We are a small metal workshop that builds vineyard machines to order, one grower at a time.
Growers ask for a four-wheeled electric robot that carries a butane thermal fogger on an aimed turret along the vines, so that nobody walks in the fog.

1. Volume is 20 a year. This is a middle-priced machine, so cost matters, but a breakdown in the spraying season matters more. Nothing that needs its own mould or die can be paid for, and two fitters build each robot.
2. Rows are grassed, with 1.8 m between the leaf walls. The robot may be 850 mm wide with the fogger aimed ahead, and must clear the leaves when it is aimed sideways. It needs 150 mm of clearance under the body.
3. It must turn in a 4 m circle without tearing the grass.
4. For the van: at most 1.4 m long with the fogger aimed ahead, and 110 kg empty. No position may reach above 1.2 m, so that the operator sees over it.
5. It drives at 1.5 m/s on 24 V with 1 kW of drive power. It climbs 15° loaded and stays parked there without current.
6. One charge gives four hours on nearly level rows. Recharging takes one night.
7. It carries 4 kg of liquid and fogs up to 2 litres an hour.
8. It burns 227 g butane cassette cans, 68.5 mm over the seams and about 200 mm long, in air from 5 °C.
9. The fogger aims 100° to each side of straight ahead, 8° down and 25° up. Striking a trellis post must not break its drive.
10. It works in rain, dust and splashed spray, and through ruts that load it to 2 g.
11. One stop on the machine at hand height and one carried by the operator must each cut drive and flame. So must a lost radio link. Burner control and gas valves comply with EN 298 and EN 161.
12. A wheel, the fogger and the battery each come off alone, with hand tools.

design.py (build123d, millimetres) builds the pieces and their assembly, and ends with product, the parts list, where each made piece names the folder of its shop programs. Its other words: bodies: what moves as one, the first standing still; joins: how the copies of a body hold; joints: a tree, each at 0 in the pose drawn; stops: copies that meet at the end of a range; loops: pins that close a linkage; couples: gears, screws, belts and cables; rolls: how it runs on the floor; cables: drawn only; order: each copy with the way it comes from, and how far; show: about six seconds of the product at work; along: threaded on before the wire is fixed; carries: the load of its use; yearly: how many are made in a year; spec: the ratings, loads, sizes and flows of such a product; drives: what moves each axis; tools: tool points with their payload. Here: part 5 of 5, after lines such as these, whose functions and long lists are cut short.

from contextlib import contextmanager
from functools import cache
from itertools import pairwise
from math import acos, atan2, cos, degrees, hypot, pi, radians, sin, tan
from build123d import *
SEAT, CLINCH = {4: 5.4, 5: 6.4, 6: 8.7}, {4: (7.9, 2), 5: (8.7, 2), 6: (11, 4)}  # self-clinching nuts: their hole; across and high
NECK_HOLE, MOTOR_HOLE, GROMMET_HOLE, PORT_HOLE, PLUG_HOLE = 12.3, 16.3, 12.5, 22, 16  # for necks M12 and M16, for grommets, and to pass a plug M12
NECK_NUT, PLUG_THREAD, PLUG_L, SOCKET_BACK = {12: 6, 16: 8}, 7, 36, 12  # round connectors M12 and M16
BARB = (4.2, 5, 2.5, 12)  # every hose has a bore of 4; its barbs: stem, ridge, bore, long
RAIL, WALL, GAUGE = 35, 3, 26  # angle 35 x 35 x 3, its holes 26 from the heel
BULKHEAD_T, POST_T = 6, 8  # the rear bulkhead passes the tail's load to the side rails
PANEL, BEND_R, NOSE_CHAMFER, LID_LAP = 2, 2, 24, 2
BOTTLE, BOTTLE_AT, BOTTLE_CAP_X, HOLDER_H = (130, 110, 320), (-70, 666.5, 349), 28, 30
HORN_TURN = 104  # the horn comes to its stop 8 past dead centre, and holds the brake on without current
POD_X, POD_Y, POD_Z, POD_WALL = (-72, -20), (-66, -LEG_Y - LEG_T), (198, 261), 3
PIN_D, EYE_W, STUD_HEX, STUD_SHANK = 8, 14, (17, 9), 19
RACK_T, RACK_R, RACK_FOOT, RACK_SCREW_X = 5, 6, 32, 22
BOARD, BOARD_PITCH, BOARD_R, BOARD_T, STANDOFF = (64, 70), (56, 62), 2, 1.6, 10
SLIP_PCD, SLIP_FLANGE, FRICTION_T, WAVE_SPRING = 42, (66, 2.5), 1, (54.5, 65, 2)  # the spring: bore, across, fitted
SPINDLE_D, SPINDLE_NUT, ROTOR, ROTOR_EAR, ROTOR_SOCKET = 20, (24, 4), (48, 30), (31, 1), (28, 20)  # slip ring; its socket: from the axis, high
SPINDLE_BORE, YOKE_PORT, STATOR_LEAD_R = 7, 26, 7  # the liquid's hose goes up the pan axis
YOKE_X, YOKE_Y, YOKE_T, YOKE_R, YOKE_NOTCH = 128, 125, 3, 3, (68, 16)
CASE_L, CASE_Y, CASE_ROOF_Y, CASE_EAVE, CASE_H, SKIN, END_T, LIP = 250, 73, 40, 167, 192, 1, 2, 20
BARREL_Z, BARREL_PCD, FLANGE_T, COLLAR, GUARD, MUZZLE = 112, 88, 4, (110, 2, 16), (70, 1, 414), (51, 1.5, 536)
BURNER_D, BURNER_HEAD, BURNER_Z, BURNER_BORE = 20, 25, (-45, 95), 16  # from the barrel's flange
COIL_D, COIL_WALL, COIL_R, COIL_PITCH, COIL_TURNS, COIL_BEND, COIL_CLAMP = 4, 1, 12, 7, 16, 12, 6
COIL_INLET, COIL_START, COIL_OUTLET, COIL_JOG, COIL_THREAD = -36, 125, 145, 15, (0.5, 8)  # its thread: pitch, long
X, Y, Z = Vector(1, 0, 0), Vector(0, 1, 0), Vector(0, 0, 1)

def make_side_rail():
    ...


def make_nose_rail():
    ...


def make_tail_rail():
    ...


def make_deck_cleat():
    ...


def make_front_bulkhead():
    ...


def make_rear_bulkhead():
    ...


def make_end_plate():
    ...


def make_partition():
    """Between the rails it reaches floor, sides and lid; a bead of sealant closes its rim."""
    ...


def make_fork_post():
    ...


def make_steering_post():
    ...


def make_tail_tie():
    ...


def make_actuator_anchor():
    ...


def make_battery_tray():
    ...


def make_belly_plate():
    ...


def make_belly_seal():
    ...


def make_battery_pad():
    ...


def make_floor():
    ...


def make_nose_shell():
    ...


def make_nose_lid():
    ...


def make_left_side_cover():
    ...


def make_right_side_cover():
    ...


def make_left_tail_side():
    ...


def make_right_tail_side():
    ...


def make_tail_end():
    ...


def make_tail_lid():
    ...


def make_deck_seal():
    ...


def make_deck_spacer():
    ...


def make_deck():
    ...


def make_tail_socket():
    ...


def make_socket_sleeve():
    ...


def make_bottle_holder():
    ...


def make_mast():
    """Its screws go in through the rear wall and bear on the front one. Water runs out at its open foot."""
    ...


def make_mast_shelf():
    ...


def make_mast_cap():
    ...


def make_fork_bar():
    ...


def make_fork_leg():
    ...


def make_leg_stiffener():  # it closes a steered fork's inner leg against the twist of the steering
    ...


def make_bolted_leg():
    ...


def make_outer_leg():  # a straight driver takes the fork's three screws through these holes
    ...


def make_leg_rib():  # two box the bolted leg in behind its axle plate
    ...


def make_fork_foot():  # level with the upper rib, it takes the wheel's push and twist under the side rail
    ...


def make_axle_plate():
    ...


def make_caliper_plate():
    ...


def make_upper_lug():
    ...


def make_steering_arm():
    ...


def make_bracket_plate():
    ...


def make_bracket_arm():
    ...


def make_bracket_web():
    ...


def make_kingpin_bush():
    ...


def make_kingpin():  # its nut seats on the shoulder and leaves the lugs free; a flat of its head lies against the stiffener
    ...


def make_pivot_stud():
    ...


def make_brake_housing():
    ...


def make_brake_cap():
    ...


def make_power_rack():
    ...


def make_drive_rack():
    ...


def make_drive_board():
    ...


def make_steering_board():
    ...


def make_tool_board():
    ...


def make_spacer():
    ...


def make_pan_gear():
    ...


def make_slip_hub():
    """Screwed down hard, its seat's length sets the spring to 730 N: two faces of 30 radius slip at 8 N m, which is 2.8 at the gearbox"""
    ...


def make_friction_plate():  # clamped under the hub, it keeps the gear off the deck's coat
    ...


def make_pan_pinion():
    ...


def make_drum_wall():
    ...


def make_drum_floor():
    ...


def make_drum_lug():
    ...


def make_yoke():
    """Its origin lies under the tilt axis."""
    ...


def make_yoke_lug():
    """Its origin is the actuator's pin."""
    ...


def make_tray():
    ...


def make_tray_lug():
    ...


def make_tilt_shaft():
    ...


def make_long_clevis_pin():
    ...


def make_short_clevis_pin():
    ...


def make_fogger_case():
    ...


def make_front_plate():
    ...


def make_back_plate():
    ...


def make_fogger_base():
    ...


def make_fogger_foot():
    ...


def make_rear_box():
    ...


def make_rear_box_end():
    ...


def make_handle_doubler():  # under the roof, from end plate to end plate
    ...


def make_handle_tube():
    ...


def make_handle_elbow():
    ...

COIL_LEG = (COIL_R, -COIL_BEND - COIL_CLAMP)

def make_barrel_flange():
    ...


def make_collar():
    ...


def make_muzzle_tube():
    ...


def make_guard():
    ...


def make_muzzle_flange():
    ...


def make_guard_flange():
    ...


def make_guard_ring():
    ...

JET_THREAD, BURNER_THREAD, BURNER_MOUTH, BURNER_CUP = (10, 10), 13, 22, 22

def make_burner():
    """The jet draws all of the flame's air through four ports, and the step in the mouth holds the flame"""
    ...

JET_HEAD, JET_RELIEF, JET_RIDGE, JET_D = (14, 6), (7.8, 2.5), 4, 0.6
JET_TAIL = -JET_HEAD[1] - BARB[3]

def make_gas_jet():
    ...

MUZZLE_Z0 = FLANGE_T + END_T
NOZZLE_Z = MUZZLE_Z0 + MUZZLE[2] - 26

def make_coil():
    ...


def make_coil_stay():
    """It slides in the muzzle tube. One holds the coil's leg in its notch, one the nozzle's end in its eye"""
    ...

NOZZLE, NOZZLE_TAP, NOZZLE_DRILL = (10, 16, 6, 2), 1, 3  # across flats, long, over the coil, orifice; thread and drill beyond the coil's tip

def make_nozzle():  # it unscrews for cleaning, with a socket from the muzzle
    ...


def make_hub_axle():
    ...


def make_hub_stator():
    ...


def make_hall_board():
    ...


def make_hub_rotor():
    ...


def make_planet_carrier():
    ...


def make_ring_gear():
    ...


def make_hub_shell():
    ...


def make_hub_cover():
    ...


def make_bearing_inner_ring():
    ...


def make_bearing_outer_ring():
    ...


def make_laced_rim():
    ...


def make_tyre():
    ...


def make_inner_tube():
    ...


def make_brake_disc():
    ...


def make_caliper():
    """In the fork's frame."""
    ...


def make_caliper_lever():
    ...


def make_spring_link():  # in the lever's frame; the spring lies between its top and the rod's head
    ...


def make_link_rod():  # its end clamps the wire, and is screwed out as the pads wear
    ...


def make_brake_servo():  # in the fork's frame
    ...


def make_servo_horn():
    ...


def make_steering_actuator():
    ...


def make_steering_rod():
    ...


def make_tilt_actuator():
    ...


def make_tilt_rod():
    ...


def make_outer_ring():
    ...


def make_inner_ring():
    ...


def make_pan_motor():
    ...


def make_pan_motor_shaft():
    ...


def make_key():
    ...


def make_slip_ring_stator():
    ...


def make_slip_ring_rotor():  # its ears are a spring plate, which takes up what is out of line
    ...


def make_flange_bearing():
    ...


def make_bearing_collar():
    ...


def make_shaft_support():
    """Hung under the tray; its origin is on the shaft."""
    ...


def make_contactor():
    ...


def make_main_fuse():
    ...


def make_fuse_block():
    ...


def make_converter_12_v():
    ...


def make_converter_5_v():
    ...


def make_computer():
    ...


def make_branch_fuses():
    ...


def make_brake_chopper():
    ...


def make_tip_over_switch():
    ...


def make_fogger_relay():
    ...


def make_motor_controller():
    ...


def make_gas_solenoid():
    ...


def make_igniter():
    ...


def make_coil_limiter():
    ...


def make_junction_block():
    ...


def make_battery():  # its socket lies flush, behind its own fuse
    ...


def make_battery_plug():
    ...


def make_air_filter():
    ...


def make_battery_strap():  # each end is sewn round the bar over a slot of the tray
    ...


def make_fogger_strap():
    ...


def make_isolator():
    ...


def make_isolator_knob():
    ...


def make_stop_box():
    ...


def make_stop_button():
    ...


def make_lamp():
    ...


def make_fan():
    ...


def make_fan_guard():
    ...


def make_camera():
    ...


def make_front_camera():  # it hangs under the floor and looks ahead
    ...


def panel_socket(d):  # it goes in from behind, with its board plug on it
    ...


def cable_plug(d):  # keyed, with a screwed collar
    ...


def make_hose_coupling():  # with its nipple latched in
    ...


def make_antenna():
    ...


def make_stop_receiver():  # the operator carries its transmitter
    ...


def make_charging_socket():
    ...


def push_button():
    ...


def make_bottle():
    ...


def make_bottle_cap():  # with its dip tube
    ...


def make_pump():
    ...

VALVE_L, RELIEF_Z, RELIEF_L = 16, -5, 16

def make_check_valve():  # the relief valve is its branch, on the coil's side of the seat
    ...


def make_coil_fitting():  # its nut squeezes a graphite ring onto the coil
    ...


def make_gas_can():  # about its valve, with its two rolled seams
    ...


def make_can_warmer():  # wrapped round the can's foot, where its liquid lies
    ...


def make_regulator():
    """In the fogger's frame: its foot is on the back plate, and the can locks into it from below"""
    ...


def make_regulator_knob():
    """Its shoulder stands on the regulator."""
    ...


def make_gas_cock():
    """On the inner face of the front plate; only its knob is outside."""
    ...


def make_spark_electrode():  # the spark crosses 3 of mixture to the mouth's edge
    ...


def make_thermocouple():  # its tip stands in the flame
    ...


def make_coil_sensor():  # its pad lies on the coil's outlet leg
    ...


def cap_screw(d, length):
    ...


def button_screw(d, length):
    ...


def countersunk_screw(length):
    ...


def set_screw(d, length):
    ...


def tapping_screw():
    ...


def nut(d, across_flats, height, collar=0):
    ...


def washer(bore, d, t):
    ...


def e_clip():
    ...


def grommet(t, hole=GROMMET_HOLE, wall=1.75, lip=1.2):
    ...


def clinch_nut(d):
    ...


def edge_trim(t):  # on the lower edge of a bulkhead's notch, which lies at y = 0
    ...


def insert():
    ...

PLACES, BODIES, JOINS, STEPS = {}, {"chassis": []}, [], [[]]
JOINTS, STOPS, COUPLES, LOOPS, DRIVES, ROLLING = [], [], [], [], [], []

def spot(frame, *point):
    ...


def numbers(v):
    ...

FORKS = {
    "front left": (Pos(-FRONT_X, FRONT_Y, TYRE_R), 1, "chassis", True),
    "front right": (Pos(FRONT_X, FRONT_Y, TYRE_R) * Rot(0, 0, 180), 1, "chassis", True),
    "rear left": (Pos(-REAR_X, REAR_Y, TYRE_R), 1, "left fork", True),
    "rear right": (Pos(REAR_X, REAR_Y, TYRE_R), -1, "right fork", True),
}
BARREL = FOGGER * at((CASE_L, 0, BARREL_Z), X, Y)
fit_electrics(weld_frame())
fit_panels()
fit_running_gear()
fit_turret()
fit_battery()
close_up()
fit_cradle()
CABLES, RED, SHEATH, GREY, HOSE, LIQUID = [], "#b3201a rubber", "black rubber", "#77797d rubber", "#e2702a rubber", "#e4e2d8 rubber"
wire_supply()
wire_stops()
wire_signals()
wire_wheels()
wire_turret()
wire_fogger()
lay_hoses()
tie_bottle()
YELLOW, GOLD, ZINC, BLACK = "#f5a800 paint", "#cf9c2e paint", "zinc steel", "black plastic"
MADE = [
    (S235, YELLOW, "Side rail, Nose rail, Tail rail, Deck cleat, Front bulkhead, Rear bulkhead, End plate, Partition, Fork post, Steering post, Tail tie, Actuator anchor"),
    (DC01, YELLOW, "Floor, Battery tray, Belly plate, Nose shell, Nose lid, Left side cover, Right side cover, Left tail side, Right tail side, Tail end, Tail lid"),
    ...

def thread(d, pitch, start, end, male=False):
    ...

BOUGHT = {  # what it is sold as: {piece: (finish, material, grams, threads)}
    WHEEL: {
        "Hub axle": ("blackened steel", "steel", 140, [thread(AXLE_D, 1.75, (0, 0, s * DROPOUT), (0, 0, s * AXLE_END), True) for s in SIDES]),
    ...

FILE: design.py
STANDARD = {
    "Set screw M3x3": "ISO4026 M3x3", "Set screw M4x4": "ISO4026 M4x4", "Tapping screw": "TAPPING 2.9x9.5", "Standoff M3x10": "STANDOFF M3x10",
    "Insert M5x8": "INSERT M5x8", "Gland nut": "ISO4035 M12x1.5", "Socket nut": "ISO4035 M16x1.5", "Nut M4": "ISO4032 M4", "E-clip": "DIN6799 6",
    **{f"Washer M{d}": f"ISO7089 M{d}" for d in (5, 8, 12)}, **{f"Locknut M{d}": f"ISO10511 M{d}" for d in (4, 5, 8, 12)},
    **{f"Clinch nut M{d}": f"CLINCH M{d}" for d in CLINCH},
    **{name: f"{standard} {name.split()[-1]}" for name in PLACES for kind, standard in (("Cap screw", "ISO4762"), ("Button screw", "ISO7380"), ("Countersunk screw", "ISO10642")) if name.startswith(kind)},
}
PIECES = {name: {"folder": name.lower().replace(" ", "_"), "material": material, "finish": finish} for material, finish, names in MADE for name in names.split(", ")}
PIECES |= {name: {"bought": sold_as, **dict(zip(("finish", "material", "grams", "threads"), facts))} for sold_as, parts in BOUGHT.items() for name, facts in parts.items()}
PIECES |= {name: {"bought": standard, "finish": ZINC} for name, standard in STANDARD.items()}
PIECES["Insert M5x8"]["finish"] = "brass"
PIECES["Gas jet"]["threads"] = [thread(JET_THREAD[0], 1.5, (0, 0, JET_RELIEF[1]), (0, 0, JET_THREAD[1]), True)]
PIECES["Burner"]["threads"] = [thread(JET_THREAD[0], 1.5, (0, 0, BURNER_Z[0]), (0, 0, BURNER_Z[0] + BURNER_THREAD))]
PIECES["Coil"]["threads"] = [thread(COIL_D, COIL_THREAD[0], (0, 0, NOZZLE_Z - COIL_THREAD[1]), (0, 0, NOZZLE_Z), True)]
PIECES["Nozzle"]["threads"] = [thread(COIL_D, COIL_THREAD[0], (0, 0, -NOZZLE[2]), (0, 0, NOZZLE_TAP))]
PIECES["Pivot stud"]["threads"] = [thread(8, 1.25, (0, 0, -4), (0, 0, -STUD_SHANK), True)]

if __name__ == "__main__":
    assembly = Compound(children=[
        *[place * make_front_bulkhead() for place in PLACES["Front bulkhead"]],  # Front bulkhead
        *[place * make_side_rail() for place in PLACES["Side rail"]],  # Side rail
        *[place * make_fork_post() for place in PLACES["Fork post"]],  # Fork post
        *[place * make_deck_cleat() for place in PLACES["Deck cleat"]],  # Deck cleat
        *[place * make_rear_bulkhead() for place in PLACES["Rear bulkhead"]],  # Rear bulkhead
        *[place * make_nose_rail() for place in PLACES["Nose rail"]],  # Nose rail
        *[place * make_end_plate() for place in PLACES["End plate"]],  # End plate
        *[place * make_tail_rail() for place in PLACES["Tail rail"]],  # Tail rail
        *[place * make_partition() for place in PLACES["Partition"]],  # Partition
        *[place * make_steering_post() for place in PLACES["Steering post"]],  # Steering post
        *[place * make_tail_tie() for place in PLACES["Tail tie"]],  # Tail tie
        *[place * make_actuator_anchor() for place in PLACES["Actuator anchor"]],  # Actuator anchor
        *[place * make_pivot_stud() for place in PLACES["Pivot stud"]],  # Pivot stud
        *[place * make_floor() for place in PLACES["Floor"]],  # Floor
        *[place * make_power_rack() for place in PLACES["Power rack"]],  # Power rack
        *[place * make_drive_rack() for place in PLACES["Drive rack"]],  # Drive rack
        *[place * make_drive_board() for place in PLACES["Drive board"]],  # Drive board
        *[place * make_steering_board() for place in PLACES["Steering board"]],  # Steering board
        *[place * make_tool_board() for place in PLACES["Tool board"]],  # Tool board
        *[place * make_nose_shell() for place in PLACES["Nose shell"]],  # Nose shell
        *[place * make_left_tail_side() for place in PLACES["Left tail side"]],  # Left tail side
        *[place * make_left_side_cover() for place in PLACES["Left side cover"]],  # Left side cover
        *[place * make_right_tail_side() for place in PLACES["Right tail side"]],  # Right tail side
        *[place * make_right_side_cover() for place in PLACES["Right side cover"]],  # Right side cover
        *[place * make_tail_end() for place in PLACES["Tail end"]],  # Tail end
        *[place * make_bracket_plate() for place in PLACES["Bracket plate"]],  # Bracket plate
        *[place * make_bracket_arm() for place in PLACES["Bracket arm"]],  # Bracket arm
        *[place * make_bracket_web() for place in PLACES["Bracket web"]],  # Bracket web
        *[place * make_kingpin_bush() for place in PLACES["Kingpin bush"]],  # Kingpin bush
        *[place * make_fork_bar() for place in PLACES["Fork bar"]],  # Fork bar
        *[place * make_fork_leg() for place in PLACES["Fork leg"]],  # Fork leg
        *[place * make_bolted_leg() for place in PLACES["Bolted leg"]],  # Bolted leg
        *[place * make_outer_leg() for place in PLACES["Outer leg"]],  # Outer leg
        *[place * make_leg_rib() for place in PLACES["Leg rib"]],  # Leg rib
        *[place * make_fork_foot() for place in PLACES["Fork foot"]],  # Fork foot
        *[place * make_axle_plate() for place in PLACES["Axle plate"]],  # Axle plate
        *[place * make_caliper_plate() for place in PLACES["Caliper plate"]],  # Caliper plate
        *[place * make_brake_housing() for place in PLACES["Brake housing"]],  # Brake housing
        *[place * make_brake_cap() for place in PLACES["Brake cap"]],  # Brake cap
        *[place * make_leg_stiffener() for place in PLACES["Leg stiffener"]],  # Leg stiffener
        *[place * make_steering_arm() for place in PLACES["Steering arm"]],  # Steering arm
        *[place * make_upper_lug() for place in PLACES["Upper lug"]],  # Upper lug
        *[place * make_kingpin() for place in PLACES["Kingpin"]],  # Kingpin
        *[place * make_deck() for place in PLACES["Deck"]],  # Deck
        *[place * make_deck_spacer() for place in PLACES["Deck spacer"]],  # Deck spacer
        *[place * make_deck_seal() for place in PLACES["Deck seal"]],  # Deck seal
        *[place * make_friction_plate() for place in PLACES["Friction plate"]],  # Friction plate
        *[place * make_pan_gear() for place in PLACES["Pan gear"]],  # Pan gear
        *[place * make_slip_hub() for place in PLACES["Slip hub"]],  # Slip hub
        *[place * make_spacer() for place in PLACES["Spacer"]],  # Spacer
        *[place * make_drum_wall() for place in PLACES["Drum wall"]],  # Drum wall
        *[place * make_drum_floor() for place in PLACES["Drum floor"]],  # Drum floor
        *[place * make_drum_lug() for place in PLACES["Drum lug"]],  # Drum lug
        *[place * make_pan_pinion() for place in PLACES["Pan pinion"]],  # Pan pinion
        *[place * make_yoke() for place in PLACES["Yoke"]],  # Yoke
        *[place * make_yoke_lug() for place in PLACES["Yoke lug"]],  # Yoke lug
        *[place * make_nose_lid() for place in PLACES["Nose lid"]],  # Nose lid
        *[place * make_tail_lid() for place in PLACES["Tail lid"]],  # Tail lid
        *[place * make_tail_socket() for place in PLACES["Tail socket"]],  # Tail socket
        *[place * make_socket_sleeve() for place in PLACES["Socket sleeve"]],  # Socket sleeve
        *[place * make_mast() for place in PLACES["Mast"]],  # Mast
        *[place * make_mast_shelf() for place in PLACES["Mast shelf"]],  # Mast shelf
        *[place * make_mast_cap() for place in PLACES["Mast cap"]],  # Mast cap
        *[place * make_bottle_holder() for place in PLACES["Bottle holder"]],  # Bottle holder
        *[place * make_fogger_case() for place in PLACES["Fogger case"]],  # Fogger case
        *[place * make_handle_doubler() for place in PLACES["Handle doubler"]],  # Handle doubler
        *[place * make_front_plate() for place in PLACES["Front plate"]],  # Front plate
        *[place * make_back_plate() for place in PLACES["Back plate"]],  # Back plate
        *[place * make_handle_tube() for place in PLACES["Handle tube"]],  # Handle tube
        *[place * make_handle_elbow() for place in PLACES["Handle elbow"]],  # Handle elbow
        *[place * make_barrel_flange() for place in PLACES["Barrel flange"]],  # Barrel flange
        *[place * make_burner() for place in PLACES["Burner"]],  # Burner
        *[place * make_coil() for place in PLACES["Coil"]],  # Coil
        *[place * make_coil_stay() for place in PLACES["Coil stay"]],  # Coil stay
        *[place * make_nozzle() for place in PLACES["Nozzle"]],  # Nozzle
        *[place * make_muzzle_tube() for place in PLACES["Muzzle tube"]],  # Muzzle tube
        *[place * make_muzzle_flange() for place in PLACES["Muzzle flange"]],  # Muzzle flange
        *[place * make_collar() for place in PLACES["Collar"]],  # Collar
        *[place * make_gas_jet() for place in PLACES["Gas jet"]],  # Gas jet
        *[place * make_guard() for place in PLACES["Guard"]],  # Guard
        *[place * make_guard_flange() for place in PLACES["Guard flange"]],  # Guard flange
        *[place * make_guard_ring() for place in PLACES["Guard ring"]],  # Guard ring
        *[place * make_rear_box() for place in PLACES["Rear box"]],  # Rear box
        *[place * make_rear_box_end() for place in PLACES["Rear box end"]],  # Rear box end
        *[place * make_fogger_base() for place in PLACES["Fogger base"]],  # Fogger base
        *[place * make_fogger_foot() for place in PLACES["Fogger foot"]],  # Fogger foot
        *[place * make_tray() for place in PLACES["Tray"]],  # Tray
        *[place * make_tray_lug() for place in PLACES["Tray lug"]],  # Tray lug
        *[place * make_tilt_shaft() for place in PLACES["Tilt shaft"]],  # Tilt shaft
        *[place * make_long_clevis_pin() for place in PLACES["Long clevis pin"]],  # Long clevis pin
        *[place * make_short_clevis_pin() for place in PLACES["Short clevis pin"]],  # Short clevis pin
        *[place * make_battery_tray() for place in PLACES["Battery tray"]],  # Battery tray
        *[place * make_belly_plate() for place in PLACES["Belly plate"]],  # Belly plate
        *[place * make_belly_seal() for place in PLACES["Belly seal"]],  # Belly seal
        *[place * make_battery_pad() for place in PLACES["Battery pad"]],  # Battery pad
        *[place * edge_trim(WALL) for place in PLACES["Front edge trim"]],  # Front edge trim
        *[place * edge_trim(BULKHEAD_T) for place in PLACES["Rear edge trim"]],  # Rear edge trim
        *[place * grommet(PANEL) for place in PLACES["Grommet"]],  # Grommet
        *[place * make_fan() for place in PLACES["Fan"]],  # Fan
        *[place * make_fan_guard() for place in PLACES["Fan guard"]],  # Fan guard
        *[place * grommet(RACK_T) for place in PLACES["Rack grommet"]],  # Rack grommet
        *[place * make_contactor() for place in PLACES["Contactor"]],  # Contactor
        *[place * make_main_fuse() for place in PLACES["Main fuse"]],  # Main fuse
        *[place * make_fuse_block() for place in PLACES["Fuse block"]],  # Fuse block
        *[place * make_converter_12_v() for place in PLACES["Converter 12 V"]],  # Converter 12 V
        *[place * make_converter_5_v() for place in PLACES["Converter 5 V"]],  # Converter 5 V
        *[place * make_computer() for place in PLACES["Computer"]],  # Computer
        *[place * make_branch_fuses() for place in PLACES["Branch fuses"]],  # Branch fuses
        *[place * make_brake_chopper() for place in PLACES["Brake chopper"]],  # Brake chopper
        *[place * make_tip_over_switch() for place in PLACES["Tip-over switch"]],  # Tip-over switch
        *[place * make_fogger_relay() for place in PLACES["Fogger relay"]],  # Fogger relay
        *[place * make_motor_controller() for place in PLACES["Motor controller"]],  # Motor controller
        *[place * make_lamp() for place in PLACES["Lamp"]],  # Lamp
        *[place * make_isolator() for place in PLACES["Isolator"]],  # Isolator
        *[place * make_isolator_knob() for place in PLACES["Isolator knob"]],  # Isolator knob
        *[place * make_charging_socket() for place in PLACES["Charging socket"]],  # Charging socket
        *[place * make_stop_box() for place in PLACES["Stop box"]],  # Stop box
        *[place * make_stop_button() for place in PLACES["Stop button"]],  # Stop button
        *[place * make_stop_receiver() for place in PLACES["Stop receiver"]],  # Stop receiver
        *[place * make_camera() for place in PLACES["Camera"]],  # Camera
        *[place * make_front_camera() for place in PLACES["Front camera"]],  # Front camera
        *[place * push_button() for place in PLACES["Reset button"]],  # Reset button
        *[place * make_air_filter() for place in PLACES["Air filter"]],  # Air filter
        *[place * make_hub_axle() for place in PLACES["Hub axle"]],  # Hub axle
        *[place * make_hub_rotor() for place in PLACES["Hub rotor"]],  # Hub rotor
        *[place * make_ring_gear() for place in PLACES["Ring gear"]],  # Ring gear
        *[place * make_tyre() for place in PLACES["Tyre"]],  # Tyre
        *[place * make_hub_stator() for place in PLACES["Hub stator"]],  # Hub stator
        *[place * make_hall_board() for place in PLACES["Hall board"]],  # Hall board
        *[place * make_planet_carrier() for place in PLACES["Planet carrier"]],  # Planet carrier
        *[place * make_hub_shell() for place in PLACES["Hub shell"]],  # Hub shell
        *[place * make_hub_cover() for place in PLACES["Hub cover"]],  # Hub cover
        *[place * make_laced_rim() for place in PLACES["Laced rim"]],  # Laced rim
        *[place * make_inner_tube() for place in PLACES["Inner tube"]],  # Inner tube
        *[place * make_bearing_inner_ring() for place in PLACES["Bearing inner ring"]],  # Bearing inner ring
        *[place * make_bearing_outer_ring() for place in PLACES["Bearing outer ring"]],  # Bearing outer ring
        *[place * make_brake_disc() for place in PLACES["Brake disc"]],  # Brake disc
        *[place * make_caliper() for place in PLACES["Caliper"]],  # Caliper
        *[place * make_caliper_lever() for place in PLACES["Caliper lever"]],  # Caliper lever
        *[place * make_spring_link() for place in PLACES["Spring link"]],  # Spring link
        *[place * make_link_rod() for place in PLACES["Link rod"]],  # Link rod
        *[place * make_brake_servo() for place in PLACES["Brake servo"]],  # Brake servo
        *[place * make_servo_horn() for place in PLACES["Servo horn"]],  # Servo horn
        *[place * make_steering_actuator() for place in PLACES["Steering actuator"]],  # Steering actuator
        *[place * make_steering_rod() for place in PLACES["Steering rod"]],  # Steering rod
        *[place * washer(*WAVE_SPRING) for place in PLACES["Wave spring"]],  # Wave spring
        *[place * make_outer_ring() for place in PLACES["Outer ring"]],  # Outer ring
        *[place * make_inner_ring() for place in PLACES["Inner ring"]],  # Inner ring
        *[place * make_pan_motor() for place in PLACES["Pan motor"]],  # Pan motor
        *[place * make_pan_motor_shaft() for place in PLACES["Pan motor shaft"]],  # Pan motor shaft
        *[place * make_key() for place in PLACES["Key"]],  # Key
        *[place * make_slip_ring_stator() for place in PLACES["Slip ring stator"]],  # Slip ring stator
        *[place * make_slip_ring_rotor() for place in PLACES["Slip ring rotor"]],  # Slip ring rotor
        *[place * nut(SPINDLE_D, *SPINDLE_NUT) for place in PLACES["Spindle nut"]],  # Spindle nut
        *[place * grommet(YOKE_T, YOKE_PORT) for place in PLACES["Yoke grommet"]],  # Yoke grommet
        *[place * make_antenna() for place in PLACES["Antenna"]],  # Antenna
        *[place * make_bottle() for place in PLACES["Bottle"]],  # Bottle

        *[place * make_bottle_cap() for place in PLACES["Bottle cap"]],  # Bottle cap
        *[place * grommet(END_T, PORT_HOLE) for place in PLACES["Port grommet"]],  # Port grommet
        *[place * grommet(POD_WALL, PLUG_HOLE, 5, 0.6) for place in PLACES["Split grommet"]],  # Split grommet
        *[place * make_check_valve() for place in PLACES["Check valve"]],  # Check valve
        *[place * make_coil_fitting() for place in PLACES["Coil fitting"]],  # Coil fitting
        *[place * make_hose_coupling() for place in PLACES["Hose coupling"]],  # Hose coupling
        *[place * make_spark_electrode() for place in PLACES["Spark electrode"]],  # Spark electrode
        *[place * make_thermocouple() for place in PLACES["Thermocouple"]],  # Thermocouple
        *[place * make_coil_sensor() for place in PLACES["Coil sensor"]],  # Coil sensor
        *[place * push_button() for place in PLACES["Ignition button"]],  # Ignition button
        *[place * make_regulator() for place in PLACES["Regulator"]],  # Regulator
        *[place * make_regulator_knob() for place in PLACES["Regulator knob"]],  # Regulator knob
        *[place * make_gas_cock() for place in PLACES["Gas cock"]],  # Gas cock
        *[place * make_gas_solenoid() for place in PLACES["Gas solenoid"]],  # Gas solenoid
        *[place * make_igniter() for place in PLACES["Igniter"]],  # Igniter
        *[place * make_coil_limiter() for place in PLACES["Coil limiter"]],  # Coil limiter
        *[place * make_junction_block() for place in PLACES["Junction block"]],  # Junction block
        *[place * make_pump() for place in PLACES["Pump"]],  # Pump
        *[place * make_gas_can() for place in PLACES["Gas can"]],  # Gas can
        *[place * make_can_warmer() for place in PLACES["Can warmer"]],  # Can warmer
        *[place * make_shaft_support() for place in PLACES["Shaft support"]],  # Shaft support
        *[place * make_fogger_strap() for place in PLACES["Fogger strap"]],  # Fogger strap
        *[place * make_flange_bearing() for place in PLACES["Flange bearing"]],  # Flange bearing
        *[place * make_bearing_collar() for place in PLACES["Bearing collar"]],  # Bearing collar
        *[place * make_tilt_actuator() for place in PLACES["Tilt actuator"]],  # Tilt actuator
        *[place * make_tilt_rod() for place in PLACES["Tilt rod"]],  # Tilt rod
        *[place * make_battery() for place in PLACES["Battery"]],  # Battery
        *[place * make_battery_plug() for place in PLACES["Battery plug"]],  # Battery plug
        *[place * make_battery_strap() for place in PLACES["Battery strap"]],  # Battery strap
        *[place * clinch_nut(6) for place in PLACES["Clinch nut M6"]],  # Clinch nut M6
        *[place * clinch_nut(4) for place in PLACES["Clinch nut M4"]],  # Clinch nut M4
        *[place * nut(8, 13, 6.8, 2.4) for place in PLACES["Locknut M8"]],  # Locknut M8
        *[place * button_screw(6, 10) for place in PLACES["Button screw M6x10"]],  # Button screw M6x10
        *[place * panel_socket(16) for place in PLACES["Motor socket"]],  # Motor socket
        *[place * cable_plug(16) for place in PLACES["Motor plug"]],  # Motor plug
        *[place * panel_socket(12) for place in PLACES["Signal socket"]],  # Signal socket
        *[place * cable_plug(12) for place in PLACES["Signal plug"]],  # Signal plug
        *[place * nut(16, 24, NECK_NUT[16]) for place in PLACES["Socket nut"]],  # Socket nut
        *[place * nut(12, 18, NECK_NUT[12]) for place in PLACES["Gland nut"]],  # Gland nut
        *[place * cap_screw(4, 20) for place in PLACES["Cap screw M4x20"]],  # Cap screw M4x20
        *[place * cap_screw(4, 8) for place in PLACES["Cap screw M4x8"]],  # Cap screw M4x8
        *[place * cap_screw(4, 6) for place in PLACES["Cap screw M4x6"]],  # Cap screw M4x6
        *[place * washer(3, 4.2, STANDOFF) for place in PLACES["Standoff M3x10"]],  # Standoff M3x10
        *[place * nut(4, 7, 3.2, 1.8) for place in PLACES["Locknut M4"]],  # Locknut M4
        *[place * nut(4, 7, 3.2) for place in PLACES["Nut M4"]],  # Nut M4
        *[place * cap_screw(3, 6) for place in PLACES["Cap screw M3x6"]],  # Cap screw M3x6
        *[place * button_screw(5, 8) for place in PLACES["Button screw M5x8"]],  # Button screw M5x8
        *[place * cap_screw(6, 10) for place in PLACES["Cap screw M6x10"]],  # Cap screw M6x10
        *[place * cap_screw(4, 12) for place in PLACES["Cap screw M4x12"]],  # Cap screw M4x12
        *[place * cap_screw(6, 12) for place in PLACES["Cap screw M6x12"]],  # Cap screw M6x12
        *[place * cap_screw(6, 14) for place in PLACES["Cap screw M6x14"]],  # Cap screw M6x14
        *[place * cap_screw(6, 16) for place in PLACES["Cap screw M6x16"]],  # Cap screw M6x16
        *[place * cap_screw(6, 25) for place in PLACES["Cap screw M6x25"]],  # Cap screw M6x25
        *[place * washer(13, 24, 2.5) for place in PLACES["Washer M12"]],  # Washer M12
        *[place * nut(12, 18, 10.8, 3.6) for place in PLACES["Locknut M12"]],  # Locknut M12
        *[place * button_screw(5, 10) for place in PLACES["Button screw M5x10"]],  # Button screw M5x10
        *[place * washer(5.3, 10, 1) for place in PLACES["Washer M5"]],  # Washer M5
        *[place * cap_screw(5, 20) for place in PLACES["Cap screw M5x20"]],  # Cap screw M5x20
        *[place * nut(5, 8, 4.7, 1.5) for place in PLACES["Locknut M5"]],  # Locknut M5
        *[place * tapping_screw() for place in PLACES["Tapping screw"]],  # Tapping screw
        *[place * washer(8.4, 16, 1.6) for place in PLACES["Washer M8"]],  # Washer M8
        *[place * e_clip() for place in PLACES["E-clip"]],  # E-clip
        *[place * cap_screw(5, 12) for place in PLACES["Cap screw M5x12"]],  # Cap screw M5x12
        *[place * countersunk_screw(25) for place in PLACES["Countersunk screw M5x25"]],  # Countersunk screw M5x25
        *[place * countersunk_screw(20) for place in PLACES["Countersunk screw M5x20"]],  # Countersunk screw M5x20
        *[place * countersunk_screw(12) for place in PLACES["Countersunk screw M5x12"]],  # Countersunk screw M5x12
        *[place * set_screw(4, 4) for place in PLACES["Set screw M4x4"]],  # Set screw M4x4
        *[place * button_screw(4, 12) for place in PLACES["Button screw M4x12"]],  # Button screw M4x12
        *[place * insert() for place in PLACES["Insert M5x8"]],  # Insert M5x8
        *[place * button_screw(5, 12) for place in PLACES["Button screw M5x12"]],  # Button screw M5x12
        *[place * cap_screw(4, 10) for place in PLACES["Cap screw M4x10"]],  # Cap screw M4x10
        *[place * button_screw(4, 8) for place in PLACES["Button screw M4x8"]],  # Button screw M4x8
        *[place * button_screw(4, 6) for place in PLACES["Button screw M4x6"]],  # Button screw M4x6
        *[place * clinch_nut(5) for place in PLACES["Clinch nut M5"]],  # Clinch nut M5
        *[place * cap_screw(5, 16) for place in PLACES["Cap screw M5x16"]],  # Cap screw M5x16
        *[place * set_screw(3, 3) for place in PLACES["Set screw M3x3"]],  # Set screw M3x3
        *[place * button_screw(6, 12) for place in PLACES["Button screw M6x12"]],  # Button screw M6x12
    ])

BRAKES = [f"{name} brake" for name, (*_, braked) in FORKS.items() if braked]

product = {
    "name": "Vineyard fogging robot",
    "yearly": 20,
    "pieces": PIECES,
    "bodies": BODIES,
    "joins": JOINS,
    "joints": JOINTS,
    "stops": STOPS,
    "loops": LOOPS,
    "couples": COUPLES,
    "drives": DRIVES,
    "tools": [{"on": "Nozzle-1", "at": numbers(spot(BARREL, 0, 0, MUZZLE_Z0 + MUZZLE[2])), "payload_kg": 0}, {"on": "Bottle-1", "at": numbers(Vector(BOTTLE_AT) + Z * BOTTLE[2] / 2), "payload_kg": 4}],
    "rolls": {"along": [0, -1, 0], "wheels": ROLLING},
    "cables": CABLES,
    "order": STEPS[0],
    "carries": [{"on": ["Bottle holder-1"], "newtons": 45}],
    "show": [
        {"move": {"roll": 300, "pan": 56, "tilt": -10, "left steering": 0, "right steering": 0}, "seconds": 1.2},
        {"move": {"roll": 600, "pan": 56, "tilt": 24, "left steering": 0, "right steering": 0}, "seconds": 1},
        {"move": {"roll": 900, "pan": -34, "tilt": 10, "left steering": 18, "right steering": 22}, "seconds": 1},
        {"move": {"roll": 1200, "pan": -124, "tilt": -10, "left steering": -22, "right steering": -18}, "seconds": 1},
        {"move": {"roll": 1500, "pan": -124, "tilt": 24, "left steering": 0, "right steering": 0, **dict.fromkeys(BRAKES, 0)}, "seconds": 1},
        {"move": {"roll": 1600, "pan": 0, "tilt": 0, **dict.fromkeys(BRAKES, HORN_TURN)}, "seconds": 1.3},
    ],
    "spec": {
        "grams": 95000,
        "volts": 24, "watts": 1000, "hot": {"Burner-1": 400, "Coil-1": 300, "Can warmer-1": 25},
        "loads": [  # a rut at 2 g: the whole robot's weight on the frame's middle, and the battery's on its tray
            {"on": "Rear bulkhead-1", "newtons": 1900, "way": [0, 0, -1]}, {"on": "Battery tray-1", "newtons": 380, "way": [0, 0, -1]},
        ],
        "flows": [
            {"of": "water", "bar": 3, "in": numbers(spot(BARREL, *COIL_LEG, COIL_INLET - VALVE_L - BARB[3] + 2)), "out": numbers(spot(BARREL, 0, 0, NOZZLE_Z + 6)), "bore": NOZZLE[3]},
            {"of": "butane", "bar": 0.3, "in": numbers(spot(BARREL, 0, 0, BURNER_Z[0] + JET_TAIL + 2)), "out": numbers(spot(BARREL, 0, 0, BURNER_Z[1] - 2)), "bore": JET_D},
        ],
    },
}
